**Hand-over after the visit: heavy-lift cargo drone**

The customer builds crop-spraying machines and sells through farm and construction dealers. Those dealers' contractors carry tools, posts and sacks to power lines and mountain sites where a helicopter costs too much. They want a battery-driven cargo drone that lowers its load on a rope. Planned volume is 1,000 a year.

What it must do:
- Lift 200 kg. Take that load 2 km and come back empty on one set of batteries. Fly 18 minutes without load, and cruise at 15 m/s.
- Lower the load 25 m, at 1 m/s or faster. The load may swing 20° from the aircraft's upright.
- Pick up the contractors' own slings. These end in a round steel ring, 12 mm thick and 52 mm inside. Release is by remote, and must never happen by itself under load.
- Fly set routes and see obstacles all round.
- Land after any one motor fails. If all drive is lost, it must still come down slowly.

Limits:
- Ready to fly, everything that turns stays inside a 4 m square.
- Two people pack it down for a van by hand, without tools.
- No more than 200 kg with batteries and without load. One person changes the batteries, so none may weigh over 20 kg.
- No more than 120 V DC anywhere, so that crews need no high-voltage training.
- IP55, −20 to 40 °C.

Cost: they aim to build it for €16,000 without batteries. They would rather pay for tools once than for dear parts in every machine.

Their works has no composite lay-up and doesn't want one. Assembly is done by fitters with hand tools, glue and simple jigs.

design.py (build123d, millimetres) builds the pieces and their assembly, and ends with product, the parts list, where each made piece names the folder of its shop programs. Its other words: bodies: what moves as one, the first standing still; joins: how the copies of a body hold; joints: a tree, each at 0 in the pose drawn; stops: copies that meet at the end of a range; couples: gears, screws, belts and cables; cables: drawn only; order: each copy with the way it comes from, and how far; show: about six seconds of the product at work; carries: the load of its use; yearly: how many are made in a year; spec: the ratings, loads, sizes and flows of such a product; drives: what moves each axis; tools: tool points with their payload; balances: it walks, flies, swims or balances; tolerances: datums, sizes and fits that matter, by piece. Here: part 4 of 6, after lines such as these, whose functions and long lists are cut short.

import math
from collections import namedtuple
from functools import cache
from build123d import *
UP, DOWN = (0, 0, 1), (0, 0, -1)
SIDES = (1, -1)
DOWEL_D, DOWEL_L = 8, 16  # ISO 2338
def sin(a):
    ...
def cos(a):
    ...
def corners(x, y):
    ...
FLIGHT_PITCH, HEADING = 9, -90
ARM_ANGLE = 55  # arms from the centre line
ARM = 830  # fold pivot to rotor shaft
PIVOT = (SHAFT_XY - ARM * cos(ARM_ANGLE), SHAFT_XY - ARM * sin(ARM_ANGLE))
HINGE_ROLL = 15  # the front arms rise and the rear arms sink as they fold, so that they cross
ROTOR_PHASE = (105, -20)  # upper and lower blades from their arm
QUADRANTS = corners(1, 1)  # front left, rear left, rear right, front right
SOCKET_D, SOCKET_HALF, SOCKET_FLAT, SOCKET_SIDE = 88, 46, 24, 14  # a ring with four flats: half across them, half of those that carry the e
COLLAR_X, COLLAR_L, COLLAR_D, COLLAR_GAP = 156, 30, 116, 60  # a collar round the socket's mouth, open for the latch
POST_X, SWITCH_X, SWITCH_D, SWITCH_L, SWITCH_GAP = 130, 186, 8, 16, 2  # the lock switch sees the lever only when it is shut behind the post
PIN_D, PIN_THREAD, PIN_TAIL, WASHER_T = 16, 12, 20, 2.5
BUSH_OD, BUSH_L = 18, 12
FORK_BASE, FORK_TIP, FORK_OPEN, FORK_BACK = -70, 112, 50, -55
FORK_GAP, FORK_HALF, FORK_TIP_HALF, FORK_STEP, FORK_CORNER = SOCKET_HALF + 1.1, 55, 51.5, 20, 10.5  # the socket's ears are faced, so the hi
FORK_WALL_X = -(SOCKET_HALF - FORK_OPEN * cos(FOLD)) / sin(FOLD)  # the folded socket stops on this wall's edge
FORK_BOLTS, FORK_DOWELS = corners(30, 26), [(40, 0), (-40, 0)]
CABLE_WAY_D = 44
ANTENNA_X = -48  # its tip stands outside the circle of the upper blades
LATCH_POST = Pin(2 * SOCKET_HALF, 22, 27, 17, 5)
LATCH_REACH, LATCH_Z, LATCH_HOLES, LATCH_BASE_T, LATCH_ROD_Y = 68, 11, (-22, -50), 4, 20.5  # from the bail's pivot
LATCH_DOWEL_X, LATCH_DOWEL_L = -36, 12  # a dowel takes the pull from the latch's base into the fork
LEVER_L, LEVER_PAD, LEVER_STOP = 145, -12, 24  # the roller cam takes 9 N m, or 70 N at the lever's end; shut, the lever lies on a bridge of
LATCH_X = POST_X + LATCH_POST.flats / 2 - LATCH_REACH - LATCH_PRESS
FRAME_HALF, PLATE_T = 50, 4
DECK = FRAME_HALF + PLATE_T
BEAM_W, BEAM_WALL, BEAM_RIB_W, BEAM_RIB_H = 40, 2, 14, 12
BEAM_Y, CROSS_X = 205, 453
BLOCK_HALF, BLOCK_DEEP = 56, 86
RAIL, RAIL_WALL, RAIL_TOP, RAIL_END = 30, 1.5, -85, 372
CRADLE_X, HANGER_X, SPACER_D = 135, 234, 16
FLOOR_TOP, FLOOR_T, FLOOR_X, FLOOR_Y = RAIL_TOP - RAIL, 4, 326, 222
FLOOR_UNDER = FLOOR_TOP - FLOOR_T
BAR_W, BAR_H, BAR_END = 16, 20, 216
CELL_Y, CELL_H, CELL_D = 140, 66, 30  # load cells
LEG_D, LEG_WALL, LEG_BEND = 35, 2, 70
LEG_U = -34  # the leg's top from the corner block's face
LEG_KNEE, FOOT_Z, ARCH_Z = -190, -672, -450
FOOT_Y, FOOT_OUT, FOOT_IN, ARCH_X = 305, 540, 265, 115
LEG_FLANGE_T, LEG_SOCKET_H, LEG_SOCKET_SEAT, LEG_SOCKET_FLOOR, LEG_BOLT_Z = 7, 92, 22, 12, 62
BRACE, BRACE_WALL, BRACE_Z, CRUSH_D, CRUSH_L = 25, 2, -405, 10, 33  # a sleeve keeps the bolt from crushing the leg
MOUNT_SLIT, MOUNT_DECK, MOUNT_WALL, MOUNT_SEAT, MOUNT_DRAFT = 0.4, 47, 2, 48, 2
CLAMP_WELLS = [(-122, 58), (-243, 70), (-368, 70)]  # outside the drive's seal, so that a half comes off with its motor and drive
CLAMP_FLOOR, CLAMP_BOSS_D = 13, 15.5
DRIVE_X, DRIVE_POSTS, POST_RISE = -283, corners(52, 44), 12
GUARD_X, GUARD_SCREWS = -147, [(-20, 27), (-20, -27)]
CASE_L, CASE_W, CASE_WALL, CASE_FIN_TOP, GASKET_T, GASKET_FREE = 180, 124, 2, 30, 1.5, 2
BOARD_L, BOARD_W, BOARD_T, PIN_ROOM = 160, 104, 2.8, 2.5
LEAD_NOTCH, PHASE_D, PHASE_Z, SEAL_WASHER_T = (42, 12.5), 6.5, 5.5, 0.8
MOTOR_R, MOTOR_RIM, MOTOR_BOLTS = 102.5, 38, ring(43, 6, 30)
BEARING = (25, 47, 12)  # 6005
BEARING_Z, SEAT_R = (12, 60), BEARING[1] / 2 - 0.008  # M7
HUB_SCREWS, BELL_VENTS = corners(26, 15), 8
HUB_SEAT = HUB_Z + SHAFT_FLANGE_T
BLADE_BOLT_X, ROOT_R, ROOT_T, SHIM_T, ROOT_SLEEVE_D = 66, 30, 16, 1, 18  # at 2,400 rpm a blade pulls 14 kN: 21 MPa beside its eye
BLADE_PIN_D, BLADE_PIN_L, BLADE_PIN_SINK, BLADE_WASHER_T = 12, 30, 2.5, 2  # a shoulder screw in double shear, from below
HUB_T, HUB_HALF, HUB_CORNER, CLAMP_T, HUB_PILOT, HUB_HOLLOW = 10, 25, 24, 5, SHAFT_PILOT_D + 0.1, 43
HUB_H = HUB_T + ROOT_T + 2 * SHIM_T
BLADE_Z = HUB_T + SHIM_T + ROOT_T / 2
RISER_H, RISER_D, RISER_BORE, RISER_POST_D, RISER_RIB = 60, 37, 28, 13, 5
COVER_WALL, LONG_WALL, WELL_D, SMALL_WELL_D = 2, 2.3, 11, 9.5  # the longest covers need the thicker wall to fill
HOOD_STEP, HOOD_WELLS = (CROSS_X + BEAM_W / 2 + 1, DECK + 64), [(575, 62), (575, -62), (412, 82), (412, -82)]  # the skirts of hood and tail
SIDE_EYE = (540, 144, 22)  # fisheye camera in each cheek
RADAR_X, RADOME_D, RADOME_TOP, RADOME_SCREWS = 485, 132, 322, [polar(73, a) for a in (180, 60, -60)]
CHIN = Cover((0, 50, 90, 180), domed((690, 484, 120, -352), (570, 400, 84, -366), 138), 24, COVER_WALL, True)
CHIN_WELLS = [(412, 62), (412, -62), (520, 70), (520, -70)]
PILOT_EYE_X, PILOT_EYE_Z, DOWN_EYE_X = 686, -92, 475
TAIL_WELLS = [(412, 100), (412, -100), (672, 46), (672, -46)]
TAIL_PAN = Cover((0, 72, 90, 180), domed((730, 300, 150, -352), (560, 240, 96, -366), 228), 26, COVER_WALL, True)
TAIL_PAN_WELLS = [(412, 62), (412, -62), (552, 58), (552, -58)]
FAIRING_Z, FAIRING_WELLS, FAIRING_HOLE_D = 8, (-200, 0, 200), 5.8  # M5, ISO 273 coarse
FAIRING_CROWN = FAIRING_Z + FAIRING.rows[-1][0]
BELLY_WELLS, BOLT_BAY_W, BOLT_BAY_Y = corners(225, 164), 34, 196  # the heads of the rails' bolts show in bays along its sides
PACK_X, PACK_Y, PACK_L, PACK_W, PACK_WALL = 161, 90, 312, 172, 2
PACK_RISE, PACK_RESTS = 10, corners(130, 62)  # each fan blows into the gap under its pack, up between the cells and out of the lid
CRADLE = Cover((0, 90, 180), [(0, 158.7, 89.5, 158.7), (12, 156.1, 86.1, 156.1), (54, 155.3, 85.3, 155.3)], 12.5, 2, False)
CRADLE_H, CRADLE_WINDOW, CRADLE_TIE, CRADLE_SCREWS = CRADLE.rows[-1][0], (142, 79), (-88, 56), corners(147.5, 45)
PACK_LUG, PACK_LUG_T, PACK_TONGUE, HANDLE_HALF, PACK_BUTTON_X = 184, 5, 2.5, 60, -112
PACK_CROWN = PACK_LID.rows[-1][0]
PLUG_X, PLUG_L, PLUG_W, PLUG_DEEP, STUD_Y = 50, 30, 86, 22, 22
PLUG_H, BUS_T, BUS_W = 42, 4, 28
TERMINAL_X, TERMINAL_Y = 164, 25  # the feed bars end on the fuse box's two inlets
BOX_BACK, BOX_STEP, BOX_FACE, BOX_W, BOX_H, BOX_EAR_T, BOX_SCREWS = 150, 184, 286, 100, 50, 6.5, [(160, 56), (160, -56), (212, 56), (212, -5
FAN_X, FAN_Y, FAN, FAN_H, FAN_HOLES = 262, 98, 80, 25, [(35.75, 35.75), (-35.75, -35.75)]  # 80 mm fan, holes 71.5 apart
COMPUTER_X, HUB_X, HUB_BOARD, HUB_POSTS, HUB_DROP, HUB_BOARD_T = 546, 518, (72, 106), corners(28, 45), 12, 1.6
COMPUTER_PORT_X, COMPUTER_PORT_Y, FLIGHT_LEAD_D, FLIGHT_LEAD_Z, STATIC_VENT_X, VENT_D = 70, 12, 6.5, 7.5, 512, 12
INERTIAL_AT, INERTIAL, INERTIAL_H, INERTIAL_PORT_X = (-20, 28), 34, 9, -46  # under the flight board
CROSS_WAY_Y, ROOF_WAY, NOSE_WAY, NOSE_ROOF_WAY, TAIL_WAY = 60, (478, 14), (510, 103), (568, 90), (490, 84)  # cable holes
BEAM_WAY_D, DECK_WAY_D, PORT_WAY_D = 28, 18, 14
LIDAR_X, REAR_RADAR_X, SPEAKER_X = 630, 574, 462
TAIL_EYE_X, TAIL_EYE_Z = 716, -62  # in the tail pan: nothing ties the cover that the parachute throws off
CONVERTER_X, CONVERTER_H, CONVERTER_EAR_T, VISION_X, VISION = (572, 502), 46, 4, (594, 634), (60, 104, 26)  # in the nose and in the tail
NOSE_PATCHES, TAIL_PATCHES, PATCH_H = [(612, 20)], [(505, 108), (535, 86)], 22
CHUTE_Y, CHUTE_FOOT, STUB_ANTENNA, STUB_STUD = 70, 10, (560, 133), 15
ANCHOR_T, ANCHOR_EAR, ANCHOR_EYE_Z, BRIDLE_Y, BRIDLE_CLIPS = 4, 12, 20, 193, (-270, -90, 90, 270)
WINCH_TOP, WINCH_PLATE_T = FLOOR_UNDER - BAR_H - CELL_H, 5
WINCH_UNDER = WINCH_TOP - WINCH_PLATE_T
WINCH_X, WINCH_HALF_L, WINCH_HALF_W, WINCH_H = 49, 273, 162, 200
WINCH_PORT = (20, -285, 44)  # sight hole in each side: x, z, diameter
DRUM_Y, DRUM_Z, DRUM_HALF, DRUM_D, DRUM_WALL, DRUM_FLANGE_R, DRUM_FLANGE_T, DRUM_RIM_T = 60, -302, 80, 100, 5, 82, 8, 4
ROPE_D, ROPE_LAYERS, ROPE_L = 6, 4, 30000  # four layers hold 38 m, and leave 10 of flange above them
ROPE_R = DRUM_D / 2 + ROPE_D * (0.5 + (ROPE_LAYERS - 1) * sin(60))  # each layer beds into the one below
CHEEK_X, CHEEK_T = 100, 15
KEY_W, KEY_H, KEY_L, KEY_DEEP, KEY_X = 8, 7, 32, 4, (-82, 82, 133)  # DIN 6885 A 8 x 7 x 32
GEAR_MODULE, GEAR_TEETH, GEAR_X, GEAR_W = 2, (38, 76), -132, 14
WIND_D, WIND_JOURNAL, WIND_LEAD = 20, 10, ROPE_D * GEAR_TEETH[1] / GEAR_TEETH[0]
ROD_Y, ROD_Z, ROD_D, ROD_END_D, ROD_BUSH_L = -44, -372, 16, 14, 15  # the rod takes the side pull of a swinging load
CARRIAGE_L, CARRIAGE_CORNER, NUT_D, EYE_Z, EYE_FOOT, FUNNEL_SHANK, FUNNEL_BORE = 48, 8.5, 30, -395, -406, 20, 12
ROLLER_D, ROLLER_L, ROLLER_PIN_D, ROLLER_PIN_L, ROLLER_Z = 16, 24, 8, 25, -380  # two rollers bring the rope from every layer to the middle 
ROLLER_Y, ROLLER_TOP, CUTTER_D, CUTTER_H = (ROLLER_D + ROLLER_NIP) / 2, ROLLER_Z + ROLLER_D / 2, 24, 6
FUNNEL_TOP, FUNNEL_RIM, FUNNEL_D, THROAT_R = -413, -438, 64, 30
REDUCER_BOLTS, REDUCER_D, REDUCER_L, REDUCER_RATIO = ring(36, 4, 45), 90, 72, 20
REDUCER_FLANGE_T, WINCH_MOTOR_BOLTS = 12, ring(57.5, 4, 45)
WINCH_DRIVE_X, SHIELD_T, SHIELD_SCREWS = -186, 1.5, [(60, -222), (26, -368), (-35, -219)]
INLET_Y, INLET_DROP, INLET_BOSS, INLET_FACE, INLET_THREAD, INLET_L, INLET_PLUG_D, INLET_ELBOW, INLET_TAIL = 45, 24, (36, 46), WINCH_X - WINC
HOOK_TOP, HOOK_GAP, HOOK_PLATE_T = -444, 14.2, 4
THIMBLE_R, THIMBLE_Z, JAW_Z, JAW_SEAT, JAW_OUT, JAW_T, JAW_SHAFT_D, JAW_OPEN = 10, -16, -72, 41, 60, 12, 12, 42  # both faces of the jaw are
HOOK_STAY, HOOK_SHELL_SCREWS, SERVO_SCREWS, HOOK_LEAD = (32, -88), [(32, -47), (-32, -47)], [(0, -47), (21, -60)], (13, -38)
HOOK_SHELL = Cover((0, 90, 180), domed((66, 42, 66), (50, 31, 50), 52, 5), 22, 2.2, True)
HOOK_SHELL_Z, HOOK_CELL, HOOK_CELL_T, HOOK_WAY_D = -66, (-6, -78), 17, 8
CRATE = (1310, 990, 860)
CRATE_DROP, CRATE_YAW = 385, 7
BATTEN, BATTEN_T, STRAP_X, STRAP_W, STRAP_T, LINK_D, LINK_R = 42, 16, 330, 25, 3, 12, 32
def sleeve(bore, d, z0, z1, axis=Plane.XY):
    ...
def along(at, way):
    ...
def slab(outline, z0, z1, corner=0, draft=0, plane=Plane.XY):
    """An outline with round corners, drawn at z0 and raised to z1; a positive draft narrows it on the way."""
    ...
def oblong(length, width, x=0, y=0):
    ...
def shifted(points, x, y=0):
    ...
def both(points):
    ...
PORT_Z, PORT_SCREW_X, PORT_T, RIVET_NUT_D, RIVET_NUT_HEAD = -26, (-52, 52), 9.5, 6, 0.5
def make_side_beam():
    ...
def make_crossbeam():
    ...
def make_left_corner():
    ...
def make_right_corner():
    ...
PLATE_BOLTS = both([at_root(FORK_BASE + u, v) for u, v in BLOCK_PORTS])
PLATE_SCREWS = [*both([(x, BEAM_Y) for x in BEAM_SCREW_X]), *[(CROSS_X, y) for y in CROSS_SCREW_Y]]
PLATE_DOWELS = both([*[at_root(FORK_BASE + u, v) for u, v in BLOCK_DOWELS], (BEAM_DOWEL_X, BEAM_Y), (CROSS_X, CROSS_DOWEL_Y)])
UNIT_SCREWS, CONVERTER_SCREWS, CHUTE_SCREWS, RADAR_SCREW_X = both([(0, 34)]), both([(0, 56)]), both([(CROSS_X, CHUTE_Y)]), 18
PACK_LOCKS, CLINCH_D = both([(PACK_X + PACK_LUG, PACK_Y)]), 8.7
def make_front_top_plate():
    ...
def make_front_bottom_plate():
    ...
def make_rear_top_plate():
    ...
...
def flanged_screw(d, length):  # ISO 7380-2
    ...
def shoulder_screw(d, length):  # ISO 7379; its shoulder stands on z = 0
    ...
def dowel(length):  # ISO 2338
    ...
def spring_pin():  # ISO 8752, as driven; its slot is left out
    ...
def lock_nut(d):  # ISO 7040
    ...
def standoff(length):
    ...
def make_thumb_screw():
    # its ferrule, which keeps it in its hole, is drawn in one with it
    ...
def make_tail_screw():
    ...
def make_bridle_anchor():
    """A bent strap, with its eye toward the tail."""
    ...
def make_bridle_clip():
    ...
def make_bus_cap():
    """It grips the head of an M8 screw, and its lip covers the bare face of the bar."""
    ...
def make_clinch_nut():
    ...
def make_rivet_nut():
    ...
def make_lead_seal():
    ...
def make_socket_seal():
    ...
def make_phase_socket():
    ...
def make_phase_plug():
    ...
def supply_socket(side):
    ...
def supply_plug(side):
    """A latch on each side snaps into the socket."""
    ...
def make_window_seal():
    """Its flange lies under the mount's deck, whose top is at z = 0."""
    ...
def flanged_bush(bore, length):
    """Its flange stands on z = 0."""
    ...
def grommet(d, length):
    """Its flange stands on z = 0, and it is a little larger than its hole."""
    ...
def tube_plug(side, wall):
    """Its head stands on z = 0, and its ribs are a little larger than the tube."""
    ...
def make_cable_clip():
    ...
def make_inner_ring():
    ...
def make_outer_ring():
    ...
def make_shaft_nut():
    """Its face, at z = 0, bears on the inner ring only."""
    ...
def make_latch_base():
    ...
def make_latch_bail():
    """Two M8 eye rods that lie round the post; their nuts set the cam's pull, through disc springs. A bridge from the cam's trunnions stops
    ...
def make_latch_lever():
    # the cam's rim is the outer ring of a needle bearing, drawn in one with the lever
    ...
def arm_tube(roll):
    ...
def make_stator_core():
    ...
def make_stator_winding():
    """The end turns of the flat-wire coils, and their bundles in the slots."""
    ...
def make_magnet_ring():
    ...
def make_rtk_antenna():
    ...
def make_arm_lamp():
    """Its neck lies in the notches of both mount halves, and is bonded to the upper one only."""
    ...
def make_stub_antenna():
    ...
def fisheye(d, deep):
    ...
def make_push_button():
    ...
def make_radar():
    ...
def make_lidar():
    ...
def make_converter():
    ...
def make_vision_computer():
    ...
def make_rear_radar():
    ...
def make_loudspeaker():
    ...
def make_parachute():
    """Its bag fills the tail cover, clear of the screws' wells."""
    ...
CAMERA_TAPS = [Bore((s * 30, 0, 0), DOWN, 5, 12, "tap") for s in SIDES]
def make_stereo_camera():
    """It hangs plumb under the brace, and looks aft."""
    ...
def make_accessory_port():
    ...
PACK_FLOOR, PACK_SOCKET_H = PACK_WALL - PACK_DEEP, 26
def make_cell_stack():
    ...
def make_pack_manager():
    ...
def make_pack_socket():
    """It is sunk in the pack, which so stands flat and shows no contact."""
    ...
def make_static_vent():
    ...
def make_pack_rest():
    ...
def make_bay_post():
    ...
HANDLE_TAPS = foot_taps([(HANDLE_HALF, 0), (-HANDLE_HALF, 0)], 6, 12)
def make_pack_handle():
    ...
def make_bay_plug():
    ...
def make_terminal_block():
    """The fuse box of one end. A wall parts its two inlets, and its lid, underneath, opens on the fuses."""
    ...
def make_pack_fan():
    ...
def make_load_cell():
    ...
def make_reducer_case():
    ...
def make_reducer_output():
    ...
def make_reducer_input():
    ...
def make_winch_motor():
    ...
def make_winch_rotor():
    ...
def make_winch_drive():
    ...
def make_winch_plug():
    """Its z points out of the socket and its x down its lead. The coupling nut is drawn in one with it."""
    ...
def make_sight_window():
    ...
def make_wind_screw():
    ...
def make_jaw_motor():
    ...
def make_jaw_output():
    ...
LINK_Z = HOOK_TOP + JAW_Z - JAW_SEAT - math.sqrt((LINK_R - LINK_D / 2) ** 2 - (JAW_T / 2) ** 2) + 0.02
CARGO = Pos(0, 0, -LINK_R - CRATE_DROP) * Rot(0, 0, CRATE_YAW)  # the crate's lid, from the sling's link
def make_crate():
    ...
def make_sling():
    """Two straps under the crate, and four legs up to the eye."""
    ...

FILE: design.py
# ================================================================ where each copy stands
HOVER = STRAP_T + CRATE[2] + CRATE_DROP + LINK_R + FUNNEL_TOP - LINK_Z - FUNNEL_TOP * cos(FLIGHT_PITCH)
AIR = Pos(0, 0, HOVER) * Rot(0, 0, HEADING) * Rot(0, FLIGHT_PITCH, 0)
PLUMB = AIR * Pos(0, 0, FUNNEL_TOP) * Rot(0, -FLIGHT_PITCH, 0) * Pos(0, 0, -FUNNEL_TOP)  # what hangs on the rope
OVER = Rot(180, 0, 0)
ENDS = [AIR, AIR * Rot(0, 0, 180)]  # nose and tail; left and right
ROOTS = [AIR * Pos(sx * PIVOT[0], sy * PIVOT[1]) * Rot(0, 0, math.degrees(math.atan2(sy * sin(ARM_ANGLE), sx * cos(ARM_ANGLE)))) for sx, sy in QUADRANTS]
ROLLED = [root * Rot(sy * HINGE_ROLL, 0, 0) for root, (_, sy) in zip(ROOTS, QUADRANTS)]
HINGES = [place * (OVER if sx * sy < 0 else Pos()) for place, (sx, sy) in zip(ROLLED, QUADRANTS)]
LATCHES = [hinge * Pos(LATCH_X, FORK_BACK) * Rot(90, 0, 0) for hinge in HINGES]
HALVES = [root * Pos(ARM, 0) * turn for root in ROOTS for turn in (Pos(), OVER)]  # upper, lower, for each arm
MOTORS = [half * Pos(0, 0, MOUNT_SEAT) for half in HALVES]
DRIVES = [half * Pos(DRIVE_X, 0, MOUNT_DECK) for half in HALVES]
HANDS = [sx * sy * s for sx, sy in QUADRANTS for s in SIDES]  # 1: anticlockwise from above
ROTORS = [motor * Rot(0, 0, HANDS[k] * ROTOR_PHASE[k % 2]) for k, motor in enumerate(MOTORS)]
HUBS = [rotor * Pos(0, 0, HUB_SEAT + RISER_H * (k % 2)) for k, rotor in enumerate(ROTORS)]
GRIPS = [hub * Rot(0, 0, a) * Pos(BLADE_BOLT_X, 0) for hub in HUBS for a in (0, 180)]
BLADES = [grip * Pos(0, 0, BLADE_Z) * (OVER if k // 2 % 2 else Pos()) for k, grip in enumerate(GRIPS)]
LEG_SOCKETS = [root * Pos(FORK_BASE + LEG_U, 0, -DECK) * OVER for root in ROOTS]
PACKS = [AIR * Pos(sx * PACK_X, sy * PACK_Y, DECK) * Rot(0, 0, 90 - 90 * sx) for sx, sy in QUADRANTS]
COMPUTER = AIR * Pos(COMPUTER_X, 0, -FRAME_HALF) * Rot(0, 0, 90)
CASES = [*DRIVES, COMPUTER]
HUB_PLACES = [end * Pos(HUB_X, 0, FRAME_HALF) * OVER for end in ENDS]
BRACE_PLACE = ENDS[1] * Location(Plane((BRACE_AT - BRACE_WAY * (LEG_D + BRACE) / 2).project_to_plane(Plane.XZ), x_dir=(0, -1, 0), z_dir=(-sin(LEG_SLOPE), 0, cos(LEG_SLOPE))))
ACROSS = AIR * Location(Plane.YZ)  # the winch's shafts lie fore and aft
DRUM, WIND, ROD = [ACROSS * Pos(y, z) for y, z in CHEEK_AXES]
REDUCER = DRUM * Pos(0, 0, ROD_END)
ROLLERS = [ACROSS * Pos(s * ROLLER_Y, ROLLER_Z) for s in SIDES]
HOOK = PLUMB * Pos(0, 0, HOOK_TOP) * Rot(90, 0, 0)
JAW = HOOK * Pos(0, JAW_Z)
SHELLS = [HOOK * Pos(0, HOOK_SHELL_Z) * Rot(0, a, 0) for a in (0, 180)]
LINK = PLUMB * Pos(0, 0, LINK_Z)
PORTS = [side * Pos(0, BEAM_Y + BEAM_W / 2 + RIVET_NUT_HEAD, PORT_Z) * Rot(-90, 0, 0) for side in ENDS]
FAIRINGS = [side * Pos(0, BEAM_Y, FAIRING_Z) * Rot(0, 0, 90) for side in ENDS]
GUARDS = [half * Pos(GUARD_X, 0, MOUNT_DECK) for half in HALVES]
HOOD_PLACE, CHIN_PLACE = AIR * Pos(0, 0, -DECK), AIR * Pos(0, 0, -DECK) * OVER
TAIL_PLACE, PAN_PLACE = ENDS[1] * Pos(0, 0, DECK), ENDS[1] * Pos(0, 0, DECK) * OVER
BELLY_PLACE = AIR * Pos(0, 0, FLOOR_UNDER) * OVER
BUS_Z = FLOOR_UNDER - PLUG_H - BUS_T
POSTS = [hinge * Pos(POST_X, -SOCKET_HALF) * Rot(90, 0, 0) * Rot(0, 0, 90) for hinge in HINGES]
PATCHES = [*[AIR * Pos(x, y, DECK) for x, y in both(NOSE_PATCHES)], *[ENDS[1] * Pos(x, y, -FRAME_HALF) for x, y in both(TAIL_PATCHES)]]


def on(frames, points, z, turn=Pos()):
    """Copies at the points of each frame, at that height."""
    return [frame * Pos(x, y, z) * turn for frame in frames for x, y in points]


def at(frames, z=0, turn=Pos()):
    return on(frames, [(0, 0)], z, turn)


def toward(frame, point, way):
    return frame * Location(along(point, way))


BUS_SCREWS = on(ENDS, both([(PLUG_X, PACK_Y - STUD_Y), (PLUG_X, PACK_Y + STUD_Y), (TERMINAL_X, TERMINAL_Y)]), BUS_Z, OVER)
PLACES = {
    "Side beam": on(ENDS, [(0, BEAM_Y)], 0),
    "Crossbeam": on(ENDS, [(CROSS_X, 0)], 0, Rot(0, 0, 90) * OVER),
    "Left corner": on(ROOTS[:2], [(FORK_BASE, 0)], 0),
    "Right corner": on(ROOTS[2:], [(FORK_BASE, 0)], 0),
    "Front top plate": at(ENDS[:1], FRAME_HALF),
    "Rear top plate": at(ENDS[1:], FRAME_HALF),
    "Front bottom plate": at(ENDS[:1], -DECK),
    "Rear bottom plate": at(ENDS[1:], -DECK),
    "Top plate screw": on(ENDS, PLATE_SCREWS, DECK),
    "Bottom plate screw": on(ENDS, PLATE_SCREWS, -DECK, OVER),
    "Corner screw": [*on(ENDS[:1], PLATE_BOLTS[2:], DECK), *on(ENDS[1:], PLATE_BOLTS, DECK)],
    "Bridle anchor": on([AIR], PLATE_BOLTS[:2], DECK),
    "Anchor screw": on([AIR], PLATE_BOLTS[:2], DECK + ANCHOR_T),
    "Bridle clip": on(ENDS, [(x, BRIDLE_Y) for x in BRIDLE_CLIPS], FAIRING_CROWN),
    "Top dowel": on(ENDS, PLATE_DOWELS, DECK, OVER),
    "Bottom dowel": on(ENDS, PLATE_DOWELS, -DECK),
    "Beam grommet": [toward(end, (CROSS_X - BEAM_W / 2, y, 0), (-1, 0, 0)) for end in ENDS for y in (-CROSS_WAY_Y, 0, CROSS_WAY_Y)],
    "Port grommet": [toward(side, (0, BEAM_Y - BEAM_W / 2, PORT_Z), (0, -1, 0)) for side in ENDS],
    "Block grommet": [toward(root, (FORK_BASE - BLOCK_DEEP, 0, 0), (-1, 0, 0)) for root in ROOTS],
    "Floor grommet": on([AIR], PORT_DROPS, FLOOR_UNDER, OVER),
    "Deck grommet": [*on(ENDS[:1], both([NOSE_WAY]), -DECK, OVER), *on(ENDS[1:], [TAIL_WAY], -DECK, OVER), *on(ENDS[:1], [NOSE_ROOF_WAY], DECK)],
    "Leg socket": LEG_SOCKETS,
    "Leg socket screw": on(LEG_SOCKETS, LEG_PORTS, LEG_FLANGE_T),
    "Leg": ENDS,
    "Leg bolt": [toward(s, (0, LEG_SOCKET_SEAT, LEG_BOLT_Z), (0, 1, 0)) for s in LEG_SOCKETS],
    "Leg nut": [toward(s, (0, -LEG_SOCKET_SEAT, LEG_BOLT_Z), (0, -1, 0)) for s in LEG_SOCKETS],
    "Foot pad": on([AIR], corners((FOOT_OUT + FOOT_IN) / 2 - 25, FOOT_Y), FOOT_Z),
    "Leg brace": [BRACE_PLACE],
    "Brace plug": [BRACE_PLACE * Rot(0, s * 90, 0) * Pos(0, 0, BRACE_END) for s in SIDES],
    "Crush sleeve": [toward(BRACE_PLACE, (s * BRACE_AT.Y, BRACE / 2 + CRUSH_FOOT, 0), (0, 1, 0)) for s in SIDES],
    "Brace bolt": [toward(BRACE_PLACE, (s * BRACE_AT.Y, BRACE / 2 + CRUSH_FOOT + CRUSH_L, 0), (0, 1, 0)) for s in SIDES],
    "Brace nut": [toward(BRACE_PLACE, (s * BRACE_AT.Y, BRACE / 2 - BRACE_WALL, 0), (0, -1, 0)) for s in SIDES],
    "Stereo camera": at([BRACE_PLACE], -BRACE / 2),
    "Camera screw": on([BRACE_PLACE], [b.at[:2] for b in CAMERA_TAPS], BRACE_WALL - BRACE / 2),
    "Lower rail": on(ENDS, [(0, BEAM_Y)], RAIL_TOP - RAIL / 2),
    "Rail plug": [side * Pos(0, BEAM_Y, RAIL_TOP - RAIL / 2) * Rot(0, s * 90, 0) * Pos(0, 0, RAIL_END) for side in ENDS for s in SIDES],
    "Rail spacer": on(ENDS, [(x, BEAM_Y) for x in HANGERS], FLOOR_TOP + RAIL_WALL),
    "Bay floor": at([AIR], FLOOR_UNDER),
    "Cradle bar": on(ENDS, [(CRADLE_X, 0)], FLOOR_UNDER - BAR_H),
    "Cradle bolt": on([AIR], corners(CRADLE_X, BEAM_Y), FLOOR_UNDER - BAR_H, OVER),
    "Hanger bolt": on([AIR], corners(HANGER_X, BEAM_Y), FLOOR_UNDER, OVER),
    "Bay plug": on([AIR], corners(PLUG_X, PACK_Y), FLOOR_UNDER),
    "Terminal block": at(ENDS, FLOOR_UNDER),
    "Plug screw": [*on(on([AIR], corners(PLUG_X, PACK_Y), FLOOR_UNDER), PLUG_SCREWS, -5, OVER), *on(ENDS, BOX_SCREWS, FLOOR_UNDER - BOX_EAR_T, OVER)],
    "Bay post": at([AIR], FLOOR_TOP),
    "Bay post screw": at([AIR], FLOOR_UNDER, OVER),
    "Pack rest": on(PACKS, PACK_RESTS, FLOOR_TOP - DECK, OVER),
    "Pack cradle": at(PACKS, FLOOR_TOP - DECK + CRADLE_H, OVER),
    "Cradle screw": on(PACKS, CRADLE_SCREWS, FLOOR_TOP - DECK + CRADLE.wall),
    "Link bar": on(ENDS, [(PLUG_X, 0)], BUS_Z),
    "Feed bar": [AIR * Pos(sx * PLUG_X, sy * (PACK_Y + STUD_Y), BUS_Z) * Rot(0, 0, math.degrees(math.atan2(sy * FEED_RUN.Y, sx * FEED_RUN.X))) for sx, sy in QUADRANTS],
    "Bus screw": BUS_SCREWS,
    "Bus cap": BUS_SCREWS,
    "Pack fan": on([AIR], corners(FAN_X, FAN_Y), FLOOR_UNDER),
    "Fan screw": on(on([AIR], corners(FAN_X, FAN_Y), FLOOR_UNDER), FAN_HOLES, -FAN_H, OVER),
    "Load cell": on([AIR], corners(CRADLE_X, CELL_Y), FLOOR_UNDER - BAR_H),
    "Belly cover": [BELLY_PLACE],
    "Belly screw": on([BELLY_PLACE], BELLY_WELLS, 3),
    "Side fairing": FAIRINGS,
    "Fairing screw": on(FAIRINGS, [(0, y) for y in FAIRING_WELLS], FRAME_HALF - FAIRING_Z + 3),
    "Accessory port": PORTS,
    "Port screw": on(PORTS, [(x, 0) for x in PORT_SCREW_X], PORT_T),
    "Port nut": on(PORTS, [(x, 0) for x in PORT_SCREW_X], -RIVET_NUT_HEAD),
    # packs
    "Pack case": at(PACKS, 0, OVER),
    "Pack lid": PACKS,
    "Cell stack": at(PACKS, PACK_FLOOR),
    "Pack manager": at(PACKS, PACK_FLOOR),
    "Pack socket": on(PACKS, [(PLUG_X - PACK_X, 0)], PACK_FLOOR),
    "Pack handle": at(PACKS, PACK_CROWN),
    "Handle plate": at(PACKS, PACK_CROWN - PACK_WALL, OVER),
    "Handle screw": on(PACKS, [b.at[:2] for b in HANDLE_TAPS], PACK_CROWN - PACK_WALL - HANDLE_PLATE.thick, OVER),
    "Pack button": on(PACKS, [(PACK_BUTTON_X, 0)], PACK_CROWN),
    "Pack retainer": at([AIR], DECK + PACK_CROWN),
    "Pack lock": [*on(PACKS, [(PACK_LUG, 0)], PACK_LUG_T), *at([AIR], DECK + PACK_CROWN + PACK_RETAINER.thick)],
    "Lock nut": on(ENDS, PACK_LOCKS, FRAME_HALF, OVER),
    # nose and tail
    "Computer standoff": on([COMPUTER], DRIVE_POSTS, 0),
    "Flight board": at([COMPUTER], POST_RISE + BOARD_T, OVER),
    "Inertial unit": on([COMPUTER], [INERTIAL_AT], 0),
    "Static vent": on([AIR], [(STATIC_VENT_X, 0)], -DECK, OVER),
    "Hub standoff": on(HUB_PLACES, HUB_POSTS, 0),
    "Hub board": at(HUB_PLACES, HUB_DROP),
    "Hub screw": on(HUB_PLACES, HUB_POSTS, HUB_DROP + HUB_BOARD_T),
    "Radar": on([AIR], [(RADAR_X, 0)], DECK),
    "Radar screw": on([AIR], [(RADAR_X + RADAR_SCREW_X, 0)], FRAME_HALF, OVER),
    "Radome": on([AIR], [(RADAR_X, 0)], DECK),
    "Radome screw": on([AIR], shifted(RADOME_SCREWS, RADAR_X), DECK + 3),
    "Lidar": on([AIR], [(LIDAR_X, 0)], -FRAME_HALF),
    "Converter": [end * Pos(x, 0, -DECK) * OVER for end, x in zip(ENDS, CONVERTER_X)],
    "Converter screw": [end * Pos(x + a, b, -DECK - CONVERTER_EAR_T) * OVER for end, x in zip(ENDS, CONVERTER_X) for a, b in CONVERTER_SCREWS],
    "Rear radar": on(ENDS[1:], [(REAR_RADAR_X, 0)], -FRAME_HALF),
    "Vision computer": [end * Pos(x, 0, FRAME_HALF) * OVER for end, x in zip(ENDS, VISION_X)],
    "Vision screw": [end * Pos(x + a, b, DECK) for end, x in zip(ENDS, VISION_X) for a, b in UNIT_SCREWS],
    "Unit screw": [*on([AIR], shifted(UNIT_SCREWS, LIDAR_X), -DECK, OVER), *on(ENDS[1:], shifted(UNIT_SCREWS, REAR_RADAR_X), -DECK, OVER)],
    "Patch antenna": PATCHES,
    "Stub antenna": on([AIR], both([STUB_ANTENNA]), -DECK, OVER),
    "Stub nut": on([AIR], both([STUB_ANTENNA]), -FRAME_HALF),
    "RTK antenna": on([ROLLED[0], ROLLED[3]], [(ANTENNA_X, 0)], FORK_HALF),
    "Hood": [HOOD_PLACE],
    "Side camera": [toward(AIR, (SIDE_EYE[0], s * SIDE_EYE[1], SIDE_EYE[2]), (0, s, 0)) for s in SIDES],
    "Hood screw": on([HOOD_PLACE], HOOD_WELLS, 2 * DECK + 3),
    "Chin": [CHIN_PLACE],
    "Pilot camera": [toward(AIR, (PILOT_EYE_X, 0, PILOT_EYE_Z), (1, 0, 0))],
    "Down sensor": on([CHIN_PLACE], [(DOWN_EYE_X, 0)], CHIN.rows[-1][0]),
    "Chin screw": on([CHIN_PLACE], CHIN_WELLS, 3),
    "Parachute": [TAIL_PLACE],
    "Parachute screw": on([TAIL_PLACE], CHUTE_SCREWS, CHUTE_FOOT),
    "Tail cover": [TAIL_PLACE],
    "Tail camera": [toward(ENDS[1], (TAIL_EYE_X, 0, TAIL_EYE_Z), (1, 0, 0))],
    "Tail screw": on([TAIL_PLACE], TAIL_WELLS, 3),
    "Tail pan": [PAN_PLACE],
    "Loudspeaker": on([PAN_PLACE], [(SPEAKER_X, 0)], TAIL_PAN.rows[-1][0] - COVER_WALL, OVER),
    "Pan screw": on([PAN_PLACE], TAIL_PAN_WELLS, 2 * DECK + 3),
    # arms
    "Hinge fork": HINGES,
    "Fork bolt": [toward(h, (FORK_WALL_X, y, z), (1, 0, 0)) for h in HINGES for y, z in FORK_BOLTS],
    "Fork dowel": [toward(h, (FORK_BASE - DOWEL_L / 2, y, z), (1, 0, 0)) for h in HINGES for y, z in FORK_DOWELS],
    "Hinge bush": [place * turn * Pos(0, 0, SOCKET_HALF) for place in ROLLED for turn in (Pos(), OVER)],
    "Hinge pin": at(ROLLED, FORK_HALF),
    "Pin washer": at(ROLLED, -FORK_HALF, OVER),
    "Pin nut": at(ROLLED, -FORK_HALF - WASHER_T, OVER),
    "Lock switch": [toward(h, (SWITCH_X, FORK_BACK - LATCH_Z - LEVER_PAD + SWITCH_GAP, 0), (0, 1, 0)) for h in HINGES],
    "Latch base": LATCHES,
    "Latch lever": LATCHES,
    "Latch bail": LATCHES,
    "Latch screw": on(LATCHES, [(x, 0) for x in LATCH_HOLES], LATCH_BASE_T),
    "Latch dowel": on(LATCHES, [(LATCH_DOWEL_X, 0)], LATCH_BASE_T - LATCH_DOWEL_L),
    "Arm socket": HINGES,
    "Socket collar": [hinge * Location(Plane.YZ.offset(COLLAR_X)) for hinge in HINGES],
    "Left arm tube": ROOTS[:2],
    "Right arm tube": ROOTS[2:],
    "Tube ferrule": on(ROOTS, [(ARM, 0)], 0),
    "Latch post": POSTS,
    "Post washer": at(POSTS, -LATCH_POST.grip, OVER),
    "Post nut": at(POSTS, -LATCH_POST.grip - WASHER_T, OVER),
    "Mount half": HALVES,
    "Clamp screw": on(HALVES, CLAMP_WELLS, CLAMP_FLOOR),
    "Arm lamp": HALVES[::2],
    "Drive board": at(DRIVES, POST_RISE + BOARD_T, OVER),
    "Case gasket": CASES,
    "Thermal pad": at(CASES, POST_RISE + BOARD_T),
    "Drive case": at(CASES, GASKET_T),
    "Lead seal": [COMPUTER],
    "Window seal": DRIVES,
    "Upper supply socket": DRIVES[::2],
    "Lower supply socket": DRIVES[1::2],
    "Upper supply plug": DRIVES[::2],
    "Lower supply plug": DRIVES[1::2],
    "Phase socket": DRIVES,
    "Phase plug": DRIVES,
    "Socket seal": DRIVES,
    "Case washer": on(CASES, DRIVE_POSTS, GASKET_T + CASE_TOP),
    "Case screw": on(CASES, DRIVE_POSTS, GASKET_T + CASE_TOP + SEAL_WASHER_T),
    "Lead guard": GUARDS,
    "Guard screw": on(GUARDS, GUARD_SCREWS, 3),
    # motors and propellers
    "Motor base": MOTORS,
    "Motor screw": on(HALVES, MOTOR_BOLTS, MOUNT_BOSS_Z, OVER),

    "Motor bearing outer": [motor * Pos(0, 0, z) for motor in MOTORS for z in BEARING_Z],
    "Motor bearing inner": [motor * Pos(0, 0, z) for motor in MOTORS for z in BEARING_Z],
    "Stator core": MOTORS,
    "Stator winding": MOTORS,
    "Magnet ring": ROTORS,
    "Rotor bell": ROTORS,
    "Rotor shaft": ROTORS,
    "Bearing spacer": ROTORS,
    "Shaft nut": at(ROTORS, BEARING_Z[0]),
    "Blade hub": HUBS,
    "Blade clamp": at(HUBS, HUB_H),
    "Hub riser": at(ROTORS[1::2], HUB_SEAT),
    "Hub bolt": on(HUBS[::2], HUB_SCREWS, HUB_H + CLAMP_T),
    "Riser bolt": on(HUBS[1::2], HUB_SCREWS, HUB_H + CLAMP_T),
    "Inner friction washer": at(GRIPS, HUB_T),
    "Outer friction washer": at(GRIPS, HUB_H - SHIM_T),
    "Blade sleeve": at(GRIPS, HUB_T + SHIM_T + 0.1),
    "Blade washer": at(GRIPS, HUB_H + CLAMP_T),
    "Blade bolt": at(GRIPS, BLADE_PIN_SINK + BLADE_PIN_L, OVER),
    "Blade nut": at(GRIPS, HUB_H + CLAMP_T + BLADE_WASHER_T),
    **{f"{way} {piece}": [place for k, place in enumerate(BLADES) if HANDS[k // 2] == hand] for way, hand in (("CCW", 1), ("CW", -1)) for piece in ("spar", "blade")},
    # winch
    "Winch plate": at([AIR], WINCH_UNDER),
    "Cell screw": on([AIR], corners(CRADLE_X, CELL_Y), WINCH_UNDER, OVER),
    "Front cheek": at([ACROSS], CHEEK_X),
    "Rear cheek": at([ACROSS], -ROD_END),
    "Gear shield": at([ACROSS], -ROD_END - SHIELD_T),
    "Shield screw": on([ACROSS], SHIELD_SCREWS, -ROD_END - SHIELD_T, OVER),
    "Cheek screw": on([AIR], CHEEK_TOP_SCREWS, WINCH_TOP),
    "Drum bearing outer": [DRUM * turn * Pos(0, 0, CHEEK_X) for turn in (Pos(), OVER)],
    "Drum bearing inner": [DRUM * turn * Pos(0, 0, CHEEK_X) for turn in (Pos(), OVER)],
    "Drum barrel": [DRUM],
    "Drum flange": [DRUM * turn * Pos(0, 0, DRUM_HALF) for turn in (Pos(), OVER)],
    "Drum shaft": [DRUM],
    "Drum key": [DRUM * Pos(0, 0, z) for z in KEY_X],
    "Rope": [DRUM],
    "Drum gear": at([DRUM], GEAR_X),
    "Wind gear": at([WIND], GEAR_X, Rot(0, 0, 180 / GEAR_TEETH[1])),
    "Drum gear pin": [toward(DRUM, (0, 0, GEAR_PIN_X), (1, 0, 0))],
    "Wind gear pin": [toward(WIND * Rot(0, 0, 180 / GEAR_TEETH[1]), (0, 0, GEAR_PIN_X), (-1, 0, 0))],
    "Wind screw": [WIND * Rot(0, 0, 180 / GEAR_TEETH[1])],
    "Wind nut": [WIND],
    "Wind bush": [WIND * turn * Pos(0, 0, -CHEEK_X) for turn in (OVER, Pos())],
    "Guide rod": [ROD],
    "Guide bush": [ROD * turn * Pos(0, 0, CARRIAGE_L / 2 - ROD_BUSH_L - 1) for turn in (Pos(), OVER)],
    "Guide carriage": [AIR],
    "Dock funnel": [AIR],
    "Rope cutter": at([AIR], EYE_Z),
    "Rope roller": ROLLERS,
    "Roller screw": at(ROLLERS, -ROLLER_PIN_L / 2),
    "Cable clip": on([AIR], [(0, CUTTER_LEAD[0])], WINCH_UNDER),
    "Reducer case": [REDUCER],
    "Reducer output": [REDUCER],
    "Reducer input": [REDUCER],
    "Reducer screw": on([DRUM], REDUCER_BOLTS, CHEEK_X, OVER),
    "Winch motor": at([REDUCER], REDUCER_L),
    "Winch rotor": at([REDUCER], REDUCER_L),
    "Winch motor screw": on([REDUCER], WINCH_MOTOR_BOLTS, REDUCER_L - REDUCER_FLANGE_T, OVER),
    "Winch drive": on([AIR], [(WINCH_DRIVE_X, 0)], WINCH_UNDER),
    "Winch drive screw": on([AIR], WINCH_DRIVE_SCREWS, WINCH_TOP),
    "Winch plug": [ENDS[1] * Location(Plane((-INLET_FACE, INLET_Y, WINCH_UNDER - INLET_DROP), x_dir=DOWN, z_dir=(1, 0, 0)))],
    "Winch cover": on([AIR], [(WINCH_X, 0)], WINCH_UNDER, OVER),
    "Sight window": [toward(AIR, (WINCH_PORT[0], s * (WINCH_HALF_W - 2.5), WINCH_PORT[1]), (0, s, 0)) for s in SIDES],
    "Winch cover screw": on([AIR], CHEEK_FOOT_SCREWS, WINCH_UNDER - WINCH_H, OVER),
    # hook and cargo
    "Hook plate": [HOOK * Pos(0, 0, z) for z in (-HOOK_OUTER, HOOK_GAP / 2)],
    "Jaw bush": [JAW * turn * Pos(0, 0, -HOOK_GAP / 2) for turn in (Pos(), OVER)],
    "Hook grommet": [*on([HOOK], [HOOK_LEAD], -HOOK_OUTER, OVER), *on([HOOK], [HOOK_LEAD], HOOK_OUTER)],
    "Hook jaw": at([JAW], -JAW_T / 2),
    "Jaw shaft": [JAW * Rot(0, 0, 90)],
    "Jaw pin": [toward(JAW, (0, 0, 0), (0, 1, 0))],
    "Rope thimble": on([HOOK], [(0, THIMBLE_Z)], 0),
    "Thimble bolt": on([HOOK], [(0, THIMBLE_Z)], HOOK_OUTER),
    "Thimble nut": on([HOOK], [(0, THIMBLE_Z)], -HOOK_OUTER, OVER),
    "Hook stay": on([HOOK], [HOOK_STAY], -HOOK_GAP / 2),
    "Stay bolt": on([HOOK], [HOOK_STAY], HOOK_OUTER),
    "Stay nut": on([HOOK], [HOOK_STAY], -HOOK_OUTER, OVER),
    "Jaw motor": at([JAW], HOOK_OUTER),
    "Jaw output": at([JAW], HOOK_OUTER, Rot(0, 0, 90)),
    "Jaw motor screw": on([HOOK], SERVO_SCREWS, HOOK_OUTER + 4),
    "Hook cell": on([HOOK], [HOOK_CELL], -HOOK_OUTER, OVER),
    "Hook receiver": on([HOOK], [HOOK_CELL], -HOOK_OUTER - HOOK_CELL_T, OVER),
    "Hook shell": SHELLS,
    "Hook button": on(SHELLS, [(0, -8)], HOOK_SHELL.rows[-1][0]),
    "Shell screw": on(SHELLS, [(x, z - HOOK_SHELL_Z) for x, z in HOOK_SHELL_SCREWS], HOOK_OUTER + 3),
    "Sling": [LINK],
    "Crate": [LINK * CARGO],
}


def copies(shape, name):
    return [place * shape for place in PLACES[name]]


if __name__ == "__main__":
    assembly = Compound(children=[
        *copies(make_side_beam(), "Side beam"),  # Side beam
        *copies(make_crossbeam(), "Crossbeam"),  # Crossbeam
        *copies(make_left_corner(), "Left corner"),  # Left corner
        *copies(make_right_corner(), "Right corner"),  # Right corner
        *copies(make_front_top_plate(), "Front top plate"),  # Front top plate
        *copies(make_rear_top_plate(), "Rear top plate"),  # Rear top plate
        *copies(make_front_bottom_plate(), "Front bottom plate"),  # Front bottom plate
        *copies(make_rear_bottom_plate(), "Rear bottom plate"),  # Rear bottom plate
        *copies(cap_screw(6, 16), "Top plate screw"),  # Top plate screw
        *copies(cap_screw(6, 16), "Bottom plate screw"),  # Bottom plate screw
        *copies(cap_screw(8, 20), "Corner screw"),  # Corner screw
        *copies(spring_pin(), "Top dowel"),  # Top dowel
        *copies(spring_pin(), "Bottom dowel"),  # Bottom dowel
        *copies(grommet(BEAM_WAY_D, BEAM_W + 1), "Beam grommet"),  # Beam grommet
        *copies(grommet(PORT_WAY_D, BEAM_W), "Port grommet"),  # Port grommet
        *copies(grommet(CABLE_WAY_D, 20), "Block grommet"),  # Block grommet
        *copies(grommet(DECK_WAY_D, PLATE_T + 1), "Deck grommet"),  # Deck grommet
        *copies(grommet(PORT_WAY_D, FLOOR_T), "Floor grommet"),  # Floor grommet
        *copies(make_leg_socket(), "Leg socket"),  # Leg socket
        *copies(cap_screw(8, 30), "Leg socket screw"),  # Leg socket screw
        *copies(make_leg(), "Leg"),  # Leg
        *copies(cap_screw(6, 55), "Leg bolt"),  # Leg bolt
        *copies(lock_nut(6), "Leg nut"),  # Leg nut
        *copies(make_foot_pad(), "Foot pad"),  # Foot pad
        *copies(make_leg_brace(), "Leg brace"),  # Leg brace
        *copies(sleeve(6.4, CRUSH_D, 0, CRUSH_L), "Crush sleeve"),  # Crush sleeve
        *copies(cap_screw(6, 50), "Brace bolt"),  # Brace bolt
        *copies(lock_nut(6), "Brace nut"),  # Brace nut
        *copies(make_stereo_camera(), "Stereo camera"),  # Stereo camera
        *copies(cap_screw(5, 12), "Camera screw"),  # Camera screw
        *copies(make_lower_rail(), "Lower rail"),  # Lower rail
        *copies(sleeve(8.4, SPACER_D, 0, SPACER_H), "Rail spacer"),  # Rail spacer
        *copies(tube_plug(RAIL, RAIL_WALL), "Rail plug"),  # Rail plug
        *copies(tube_plug(BRACE, BRACE_WALL), "Brace plug"),  # Brace plug
        *copies(make_bay_floor(), "Bay floor"),  # Bay floor
        *copies(make_cradle_bar(), "Cradle bar"),  # Cradle bar
        *copies(cap_screw(8, 100), "Cradle bolt"),  # Cradle bolt
        *copies(cap_screw(8, 80), "Hanger bolt"),  # Hanger bolt
        *copies(make_bay_plug(), "Bay plug"),  # Bay plug
        *copies(make_terminal_block(), "Terminal block"),  # Terminal block
        *copies(cap_screw(4, 10), "Plug screw"),  # Plug screw
        *copies(make_bay_post(), "Bay post"),  # Bay post
        *copies(cap_screw(6, 16), "Bay post screw"),  # Bay post screw
        *copies(make_pack_rest(), "Pack rest"),  # Pack rest
        *copies(make_pack_cradle(), "Pack cradle"),  # Pack cradle
        *copies(cap_screw(4, 6), "Cradle screw"),  # Cradle screw
        *copies(make_link_bar(), "Link bar"),  # Link bar
        *copies(make_feed_bar(), "Feed bar"),  # Feed bar
        *copies(cap_screw(8, 16), "Bus screw"),  # Bus screw
        *copies(make_bus_cap(), "Bus cap"),  # Bus cap
        *copies(make_pack_fan(), "Pack fan"),  # Pack fan
        *copies(cap_screw(4, 30), "Fan screw"),  # Fan screw
        *copies(make_load_cell(), "Load cell"),  # Load cell
        *copies(make_belly_cover(), "Belly cover"),  # Belly cover
        *copies(flanged_screw(4, 8), "Belly screw"),  # Belly screw
        *copies(make_side_fairing(), "Side fairing"),  # Side fairing
        *copies(cap_screw(5, 12), "Fairing screw"),  # Fairing screw
        *copies(make_accessory_port(), "Accessory port"),  # Accessory port
        *copies(cap_screw(4, 20), "Port screw"),  # Port screw
        *copies(make_rivet_nut(), "Port nut"),  # Port nut
        *copies(make_pack_case(), "Pack case"),  # Pack case
        *copies(make_pack_lid(), "Pack lid"),  # Pack lid
        *copies(make_cell_stack(), "Cell stack"),  # Cell stack
        *copies(make_pack_manager(), "Pack manager"),  # Pack manager
        *copies(make_pack_socket(), "Pack socket"),  # Pack socket
        *copies(make_pack_handle(), "Pack handle"),  # Pack handle
        *copies(make_handle_plate(), "Handle plate"),  # Handle plate
        *copies(cap_screw(6, 16), "Handle screw"),  # Handle screw
        *copies(make_pack_retainer(), "Pack retainer"),  # Pack retainer
        *copies(make_clinch_nut(), "Lock nut"),  # Lock nut
        *copies(make_push_button(), "Pack button"),  # Pack button
        *copies(make_thumb_screw(), "Pack lock"),  # Pack lock
        *copies(standoff(POST_RISE), "Computer standoff"),  # Computer standoff
        *copies(make_flight_board(), "Flight board"),  # Flight board
        *copies(slab(oblong(INERTIAL, INERTIAL), 0, INERTIAL_H, 3), "Inertial unit"),  # Inertial unit
        *copies(make_static_vent(), "Static vent"),  # Static vent
        *copies(standoff(HUB_DROP), "Hub standoff"),  # Hub standoff
        *copies(make_hub_board(), "Hub board"),  # Hub board
        *copies(cap_screw(4, 8), "Hub screw"),  # Hub screw
        *copies(make_radar(), "Radar"),  # Radar
        *copies(cap_screw(8, 16), "Radar screw"),  # Radar screw
        *copies(make_radome(), "Radome"),  # Radome
        *copies(cap_screw(4, 8), "Radome screw"),  # Radome screw
        *copies(make_lidar(), "Lidar"),  # Lidar
        *copies(make_converter(), "Converter"),  # Converter
        *copies(cap_screw(5, 8), "Converter screw"),  # Converter screw
        *copies(make_rear_radar(), "Rear radar"),  # Rear radar
        *copies(make_vision_computer(), "Vision computer"),  # Vision computer
        *copies(cap_screw(5, 12), "Vision screw"),  # Vision screw
        *copies(cap_screw(5, 12), "Unit screw"),  # Unit screw
        *copies(slab(oblong(10, 30), 0, PATCH_H, 2), "Patch antenna"),  # Patch antenna
        *copies(make_stub_antenna(), "Stub antenna"),  # Stub antenna
        *copies(lock_nut(8), "Stub nut"),  # Stub nut
        *copies(make_rtk_antenna(), "RTK antenna"),  # RTK antenna
        *copies(make_hood(), "Hood"),  # Hood
        *copies(fisheye(50.1, 9), "Side camera"),  # Side camera
        *copies(cap_screw(4, 8), "Hood screw"),  # Hood screw
        *copies(make_chin(), "Chin"),  # Chin
        *copies(fisheye(34.1, 12), "Pilot camera"),  # Pilot camera
        *copies(fisheye(59.9, 40), "Down sensor"),  # Down sensor
        *copies(cap_screw(4, 8), "Chin screw"),  # Chin screw
        *copies(make_parachute(), "Parachute"),  # Parachute
        *copies(cap_screw(8, 25), "Parachute screw"),  # Parachute screw
        *copies(make_bridle_anchor(), "Bridle anchor"),  # Bridle anchor
        *copies(cap_screw(8, 25), "Anchor screw"),  # Anchor screw
        *copies(make_bridle_clip(), "Bridle clip"),  # Bridle clip
        *copies(make_tail_cover(), "Tail cover"),  # Tail cover
        *copies(fisheye(25.9, 12), "Tail camera"),  # Tail camera
        *copies(make_tail_screw(), "Tail screw"),  # Tail screw
        *copies(make_tail_pan(), "Tail pan"),  # Tail pan
        *copies(make_loudspeaker(), "Loudspeaker"),  # Loudspeaker
        *copies(cap_screw(4, 8), "Pan screw"),  # Pan screw
        *copies(make_hinge_fork(), "Hinge fork"),  # Hinge fork
        *copies(cap_screw(10, 35), "Fork bolt"),  # Fork bolt
        *copies(dowel(DOWEL_L), "Fork dowel"),  # Fork dowel
        *copies(flanged_bush(PIN_D, BUSH_L), "Hinge bush"),  # Hinge bush
        *copies(make_hinge_pin(), "Hinge pin"),  # Hinge pin
        *copies(sleeve(13, 24, 0, WASHER_T), "Pin washer"),  # Pin washer
        *copies(lock_nut(12), "Pin nut"),  # Pin nut
        *copies(sleeve(0, SWITCH_D, 0, SWITCH_L), "Lock switch"),  # Lock switch
        *copies(make_latch_base(), "Latch base"),  # Latch base
        *copies(make_latch_bail(), "Latch bail"),  # Latch bail
        *copies(make_latch_lever(), "Latch lever"),  # Latch lever
        *copies(button_screw(8, 12), "Latch screw"),  # Latch screw
        *copies(dowel(LATCH_DOWEL_L), "Latch dowel"),  # Latch dowel
        *copies(make_arm_socket(), "Arm socket"),  # Arm socket
        *copies(make_socket_collar(), "Socket collar"),  # Socket collar
        *copies(arm_tube(HINGE_ROLL), "Left arm tube"),  # Left arm tube
        *copies(arm_tube(-HINGE_ROLL), "Right arm tube"),  # Right arm tube
        *copies(make_tube_ferrule(), "Tube ferrule"),  # Tube ferrule
        *copies(make_latch_post(), "Latch post"),  # Latch post
        *copies(sleeve(13, 24, 0, WASHER_T), "Post washer"),  # Post washer
        *copies(lock_nut(12), "Post nut"),  # Post nut
        *copies(make_mount_half(), "Mount half"),  # Mount half
        *copies(cap_screw(6, 25), "Clamp screw"),  # Clamp screw
        *copies(make_arm_lamp(), "Arm lamp"),  # Arm lamp
        *copies(make_drive_board(), "Drive board"),  # Drive board
        *copies(make_case_gasket(), "Case gasket"),  # Case gasket
        *copies(make_thermal_pad(), "Thermal pad"),  # Thermal pad
        *copies(make_drive_case(), "Drive case"),  # Drive case
        *copies(make_lead_seal(), "Lead seal"),  # Lead seal
        *copies(make_window_seal(), "Window seal"),  # Window seal
        *copies(supply_socket(1), "Upper supply socket"),  # Upper supply socket
        *copies(supply_socket(-1), "Lower supply socket"),  # Lower supply socket
        *copies(supply_plug(1), "Upper supply plug"),  # Upper supply plug
        *copies(supply_plug(-1), "Lower supply plug"),  # Lower supply plug
        *copies(make_phase_socket(), "Phase socket"),  # Phase socket
        *copies(make_phase_plug(), "Phase plug"),  # Phase plug
        *copies(make_socket_seal(), "Socket seal"),  # Socket seal
        *copies(sleeve(4.3, 9, 0, SEAL_WASHER_T), "Case washer"),  # Case washer
        *copies(cap_screw(4, 16), "Case screw"),  # Case screw
        *copies(make_lead_guard(), "Lead guard"),  # Lead guard
        *copies(cap_screw(4, 10), "Guard screw"),  # Guard screw
        *copies(make_motor_base(), "Motor base"),  # Motor base
        *copies(cap_screw(6, 20), "Motor screw"),  # Motor screw
        *copies(make_outer_ring(), "Motor bearing outer"),  # Motor bearing outer
        *copies(make_inner_ring(), "Motor bearing inner"),  # Motor bearing inner
        *copies(make_stator_core(), "Stator core"),  # Stator core
        *copies(make_stator_winding(), "Stator winding"),  # Stator winding
        *copies(make_magnet_ring(), "Magnet ring"),  # Magnet ring
        *copies(make_rotor_bell(), "Rotor bell"),  # Rotor bell
        *copies(make_rotor_shaft(), "Rotor shaft"),  # Rotor shaft
        *copies(sleeve(BEARING[0] + 0.1, 30, SPACER_Z, BEARING_Z[1]), "Bearing spacer"),  # Bearing spacer
        *copies(make_shaft_nut(), "Shaft nut"),  # Shaft nut
        *copies(make_blade_hub(), "Blade hub"),  # Blade hub
        *copies(make_blade_clamp(), "Blade clamp"),  # Blade clamp
        *copies(make_hub_riser(), "Hub riser"),  # Hub riser
        *copies(cap_screw(6, 50), "Hub bolt"),  # Hub bolt
        *copies(cap_screw(6, 110), "Riser bolt"),  # Riser bolt
        *copies(sleeve(BLADE_PIN_D + 0.2, 46, 0, SHIM_T), "Inner friction washer"),  # Inner friction washer
        *copies(sleeve(BLADE_PIN_D + 0.2, 46, 0, SHIM_T), "Outer friction washer"),  # Outer friction washer
        *copies(sleeve(BLADE_PIN_D + 0.03, ROOT_SLEEVE_D, 0, ROOT_T - 0.2), "Blade sleeve"),  # Blade sleeve
        *copies(sleeve(10.5, 20, 0, BLADE_WASHER_T), "Blade washer"),  # Blade washer
        *copies(shoulder_screw(BLADE_PIN_D, BLADE_PIN_L), "Blade bolt"),  # Blade bolt
        *copies(lock_nut(10), "Blade nut"),  # Blade nut
        *copies(make_ccw_spar(), "CCW spar"),  # CCW spar
        *copies(make_cw_spar(), "CW spar"),  # CW spar
        *copies(make_ccw_blade(), "CCW blade"),  # CCW blade
        *copies(make_cw_blade(), "CW blade"),  # CW blade
        *copies(make_winch_plate(), "Winch plate"),  # Winch plate
        *copies(cap_screw(10, 20), "Cell screw"),  # Cell screw
        *copies(make_front_cheek(), "Front cheek"),  # Front cheek
        *copies(make_rear_cheek(), "Rear cheek"),  # Rear cheek
        *copies(cap_screw(6, 20), "Cheek screw"),  # Cheek screw
        *copies(make_gear_shield(), "Gear shield"),  # Gear shield
        *copies(button_screw(4, 8), "Shield screw"),  # Shield screw
        *copies(make_outer_ring(), "Drum bearing outer"),  # Drum bearing outer
        *copies(make_inner_ring(), "Drum bearing inner"),  # Drum bearing inner
        *copies(make_drum_barrel(), "Drum barrel"),  # Drum barrel
        *copies(make_drum_flange(), "Drum flange"),  # Drum flange
        *copies(make_drum_shaft(), "Drum shaft"),  # Drum shaft
        *copies(key_slot(0), "Drum key"),  # Drum key
        *copies(sleeve(DRUM_D, 2 * ROPE_R + ROPE_D, -DRUM_HALF + 0.5, DRUM_HALF - 0.5), "Rope"),  # Rope
        *copies(make_drum_gear(), "Drum gear"),  # Drum gear
        *copies(make_wind_gear(), "Wind gear"),  # Wind gear
        *copies(sleeve(2.4, GEAR_PIN_D, -20, 20), "Drum gear pin"),  # Drum gear pin
        *copies(sleeve(2.4, GEAR_PIN_D, -14, 14), "Wind gear pin"),  # Wind gear pin
        *copies(make_wind_screw(), "Wind screw"),  # Wind screw
        *copies(sleeve(WIND_D + 0.1, NUT_D - 0.04, -CARRIAGE_L / 2, CARRIAGE_L / 2), "Wind nut"),  # Wind nut
        *copies(flanged_bush(WIND_JOURNAL, 12), "Wind bush"),  # Wind bush
        *copies(make_guide_rod(), "Guide rod"),  # Guide rod
        *copies(sleeve(ROD_D, BUSH_OD, 0, ROD_BUSH_L), "Guide bush"),  # Guide bush
        *copies(make_guide_carriage(), "Guide carriage"),  # Guide carriage
        *copies(make_dock_funnel(), "Dock funnel"),  # Dock funnel
        *copies(sleeve(FUNNEL_BORE + 2, CUTTER_D, 0, CUTTER_H), "Rope cutter"),  # Rope cutter
        *copies(sleeve(ROLLER_PIN_D + 0.02, ROLLER_D, -ROLLER_L / 2, ROLLER_L / 2), "Rope roller"),  # Rope roller
        *copies(shoulder_screw(ROLLER_PIN_D, ROLLER_PIN_L), "Roller screw"),  # Roller screw
        *copies(make_cable_clip(), "Cable clip"),  # Cable clip
        *copies(make_reducer_case(), "Reducer case"),  # Reducer case
        *copies(make_reducer_output(), "Reducer output"),  # Reducer output
        *copies(make_reducer_input(), "Reducer input"),  # Reducer input
        *copies(cap_screw(8, 30), "Reducer screw"),  # Reducer screw
        *copies(make_winch_motor(), "Winch motor"),  # Winch motor
        *copies(make_winch_rotor(), "Winch rotor"),  # Winch rotor
        *copies(cap_screw(6, 20), "Winch motor screw"),  # Winch motor screw
        *copies(make_winch_drive(), "Winch drive"),  # Winch drive
        *copies(cap_screw(5, 12), "Winch drive screw"),  # Winch drive screw
        *copies(make_winch_plug(), "Winch plug"),  # Winch plug
        *copies(make_winch_cover(), "Winch cover"),  # Winch cover
        *copies(cap_screw(5, 12), "Winch cover screw"),  # Winch cover screw
        *copies(make_sight_window(), "Sight window"),  # Sight window
        *copies(make_hook_plate(), "Hook plate"),  # Hook plate
        *copies(flanged_bush(JAW_SHAFT_D, 5), "Jaw bush"),  # Jaw bush
        *copies(grommet(HOOK_WAY_D, HOOK_PLATE_T + 1), "Hook grommet"),  # Hook grommet
        *copies(make_hook_jaw(), "Hook jaw"),  # Hook jaw
        *copies(make_jaw_shaft(), "Jaw shaft"),  # Jaw shaft
        *copies(sleeve(2.4, GEAR_PIN_D, -13, 13), "Jaw pin"),  # Jaw pin
        *copies(make_rope_thimble(), "Rope thimble"),  # Rope thimble
        *copies(cap_screw(8, 35), "Thimble bolt"),  # Thimble bolt
        *copies(lock_nut(8), "Thimble nut"),  # Thimble nut
        *copies(sleeve(6.2, 10, 0, HOOK_GAP), "Hook stay"),  # Hook stay
        *copies(cap_screw(6, 30), "Stay bolt"),  # Stay bolt
        *copies(lock_nut(6), "Stay nut"),  # Stay nut
        *copies(make_jaw_motor(), "Jaw motor"),  # Jaw motor
        *copies(make_jaw_output(), "Jaw output"),  # Jaw output
        *copies(cap_screw(3, 8), "Jaw motor screw"),  # Jaw motor screw
        *copies(slab(oblong(56, 36), 0, HOOK_CELL_T, 5), "Hook cell"),  # Hook cell
        *copies(slab(oblong(40, 36), 0, 11, 5), "Hook receiver"),  # Hook receiver
        *copies(make_hook_shell(), "Hook shell"),  # Hook shell
        *copies(make_push_button(), "Hook button"),  # Hook button
        *copies(cap_screw(4, 8), "Shell screw"),  # Shell screw
        *copies(make_sling(), "Sling"),  # Sling
        *copies(make_crate(), "Crate"),  # Crate
    ])


# ================================================================ the product
WHITE, PALE, MID, DARK, BLACK, CARBON = "#e6e4e6 plastic", "#b4bcc6 plastic", "#7d8088 plastic", "#383c46 plastic", "black plastic", "#2b313b plastic"
PALE_PAINT, DARK_PAINT, LEG_GREY, INSULATION = "#c3c6cc paint", "#3d4452 paint", "#85878d paint", "#d2691e paint"
PALE_METAL, MID_METAL, DARK_METAL = "#c9c5c2 anodised aluminium", "#666b75 anodised aluminium", "#373d49 anodised aluminium"
BUSH = "mild steel strip with sintered bronze and PTFE lining"
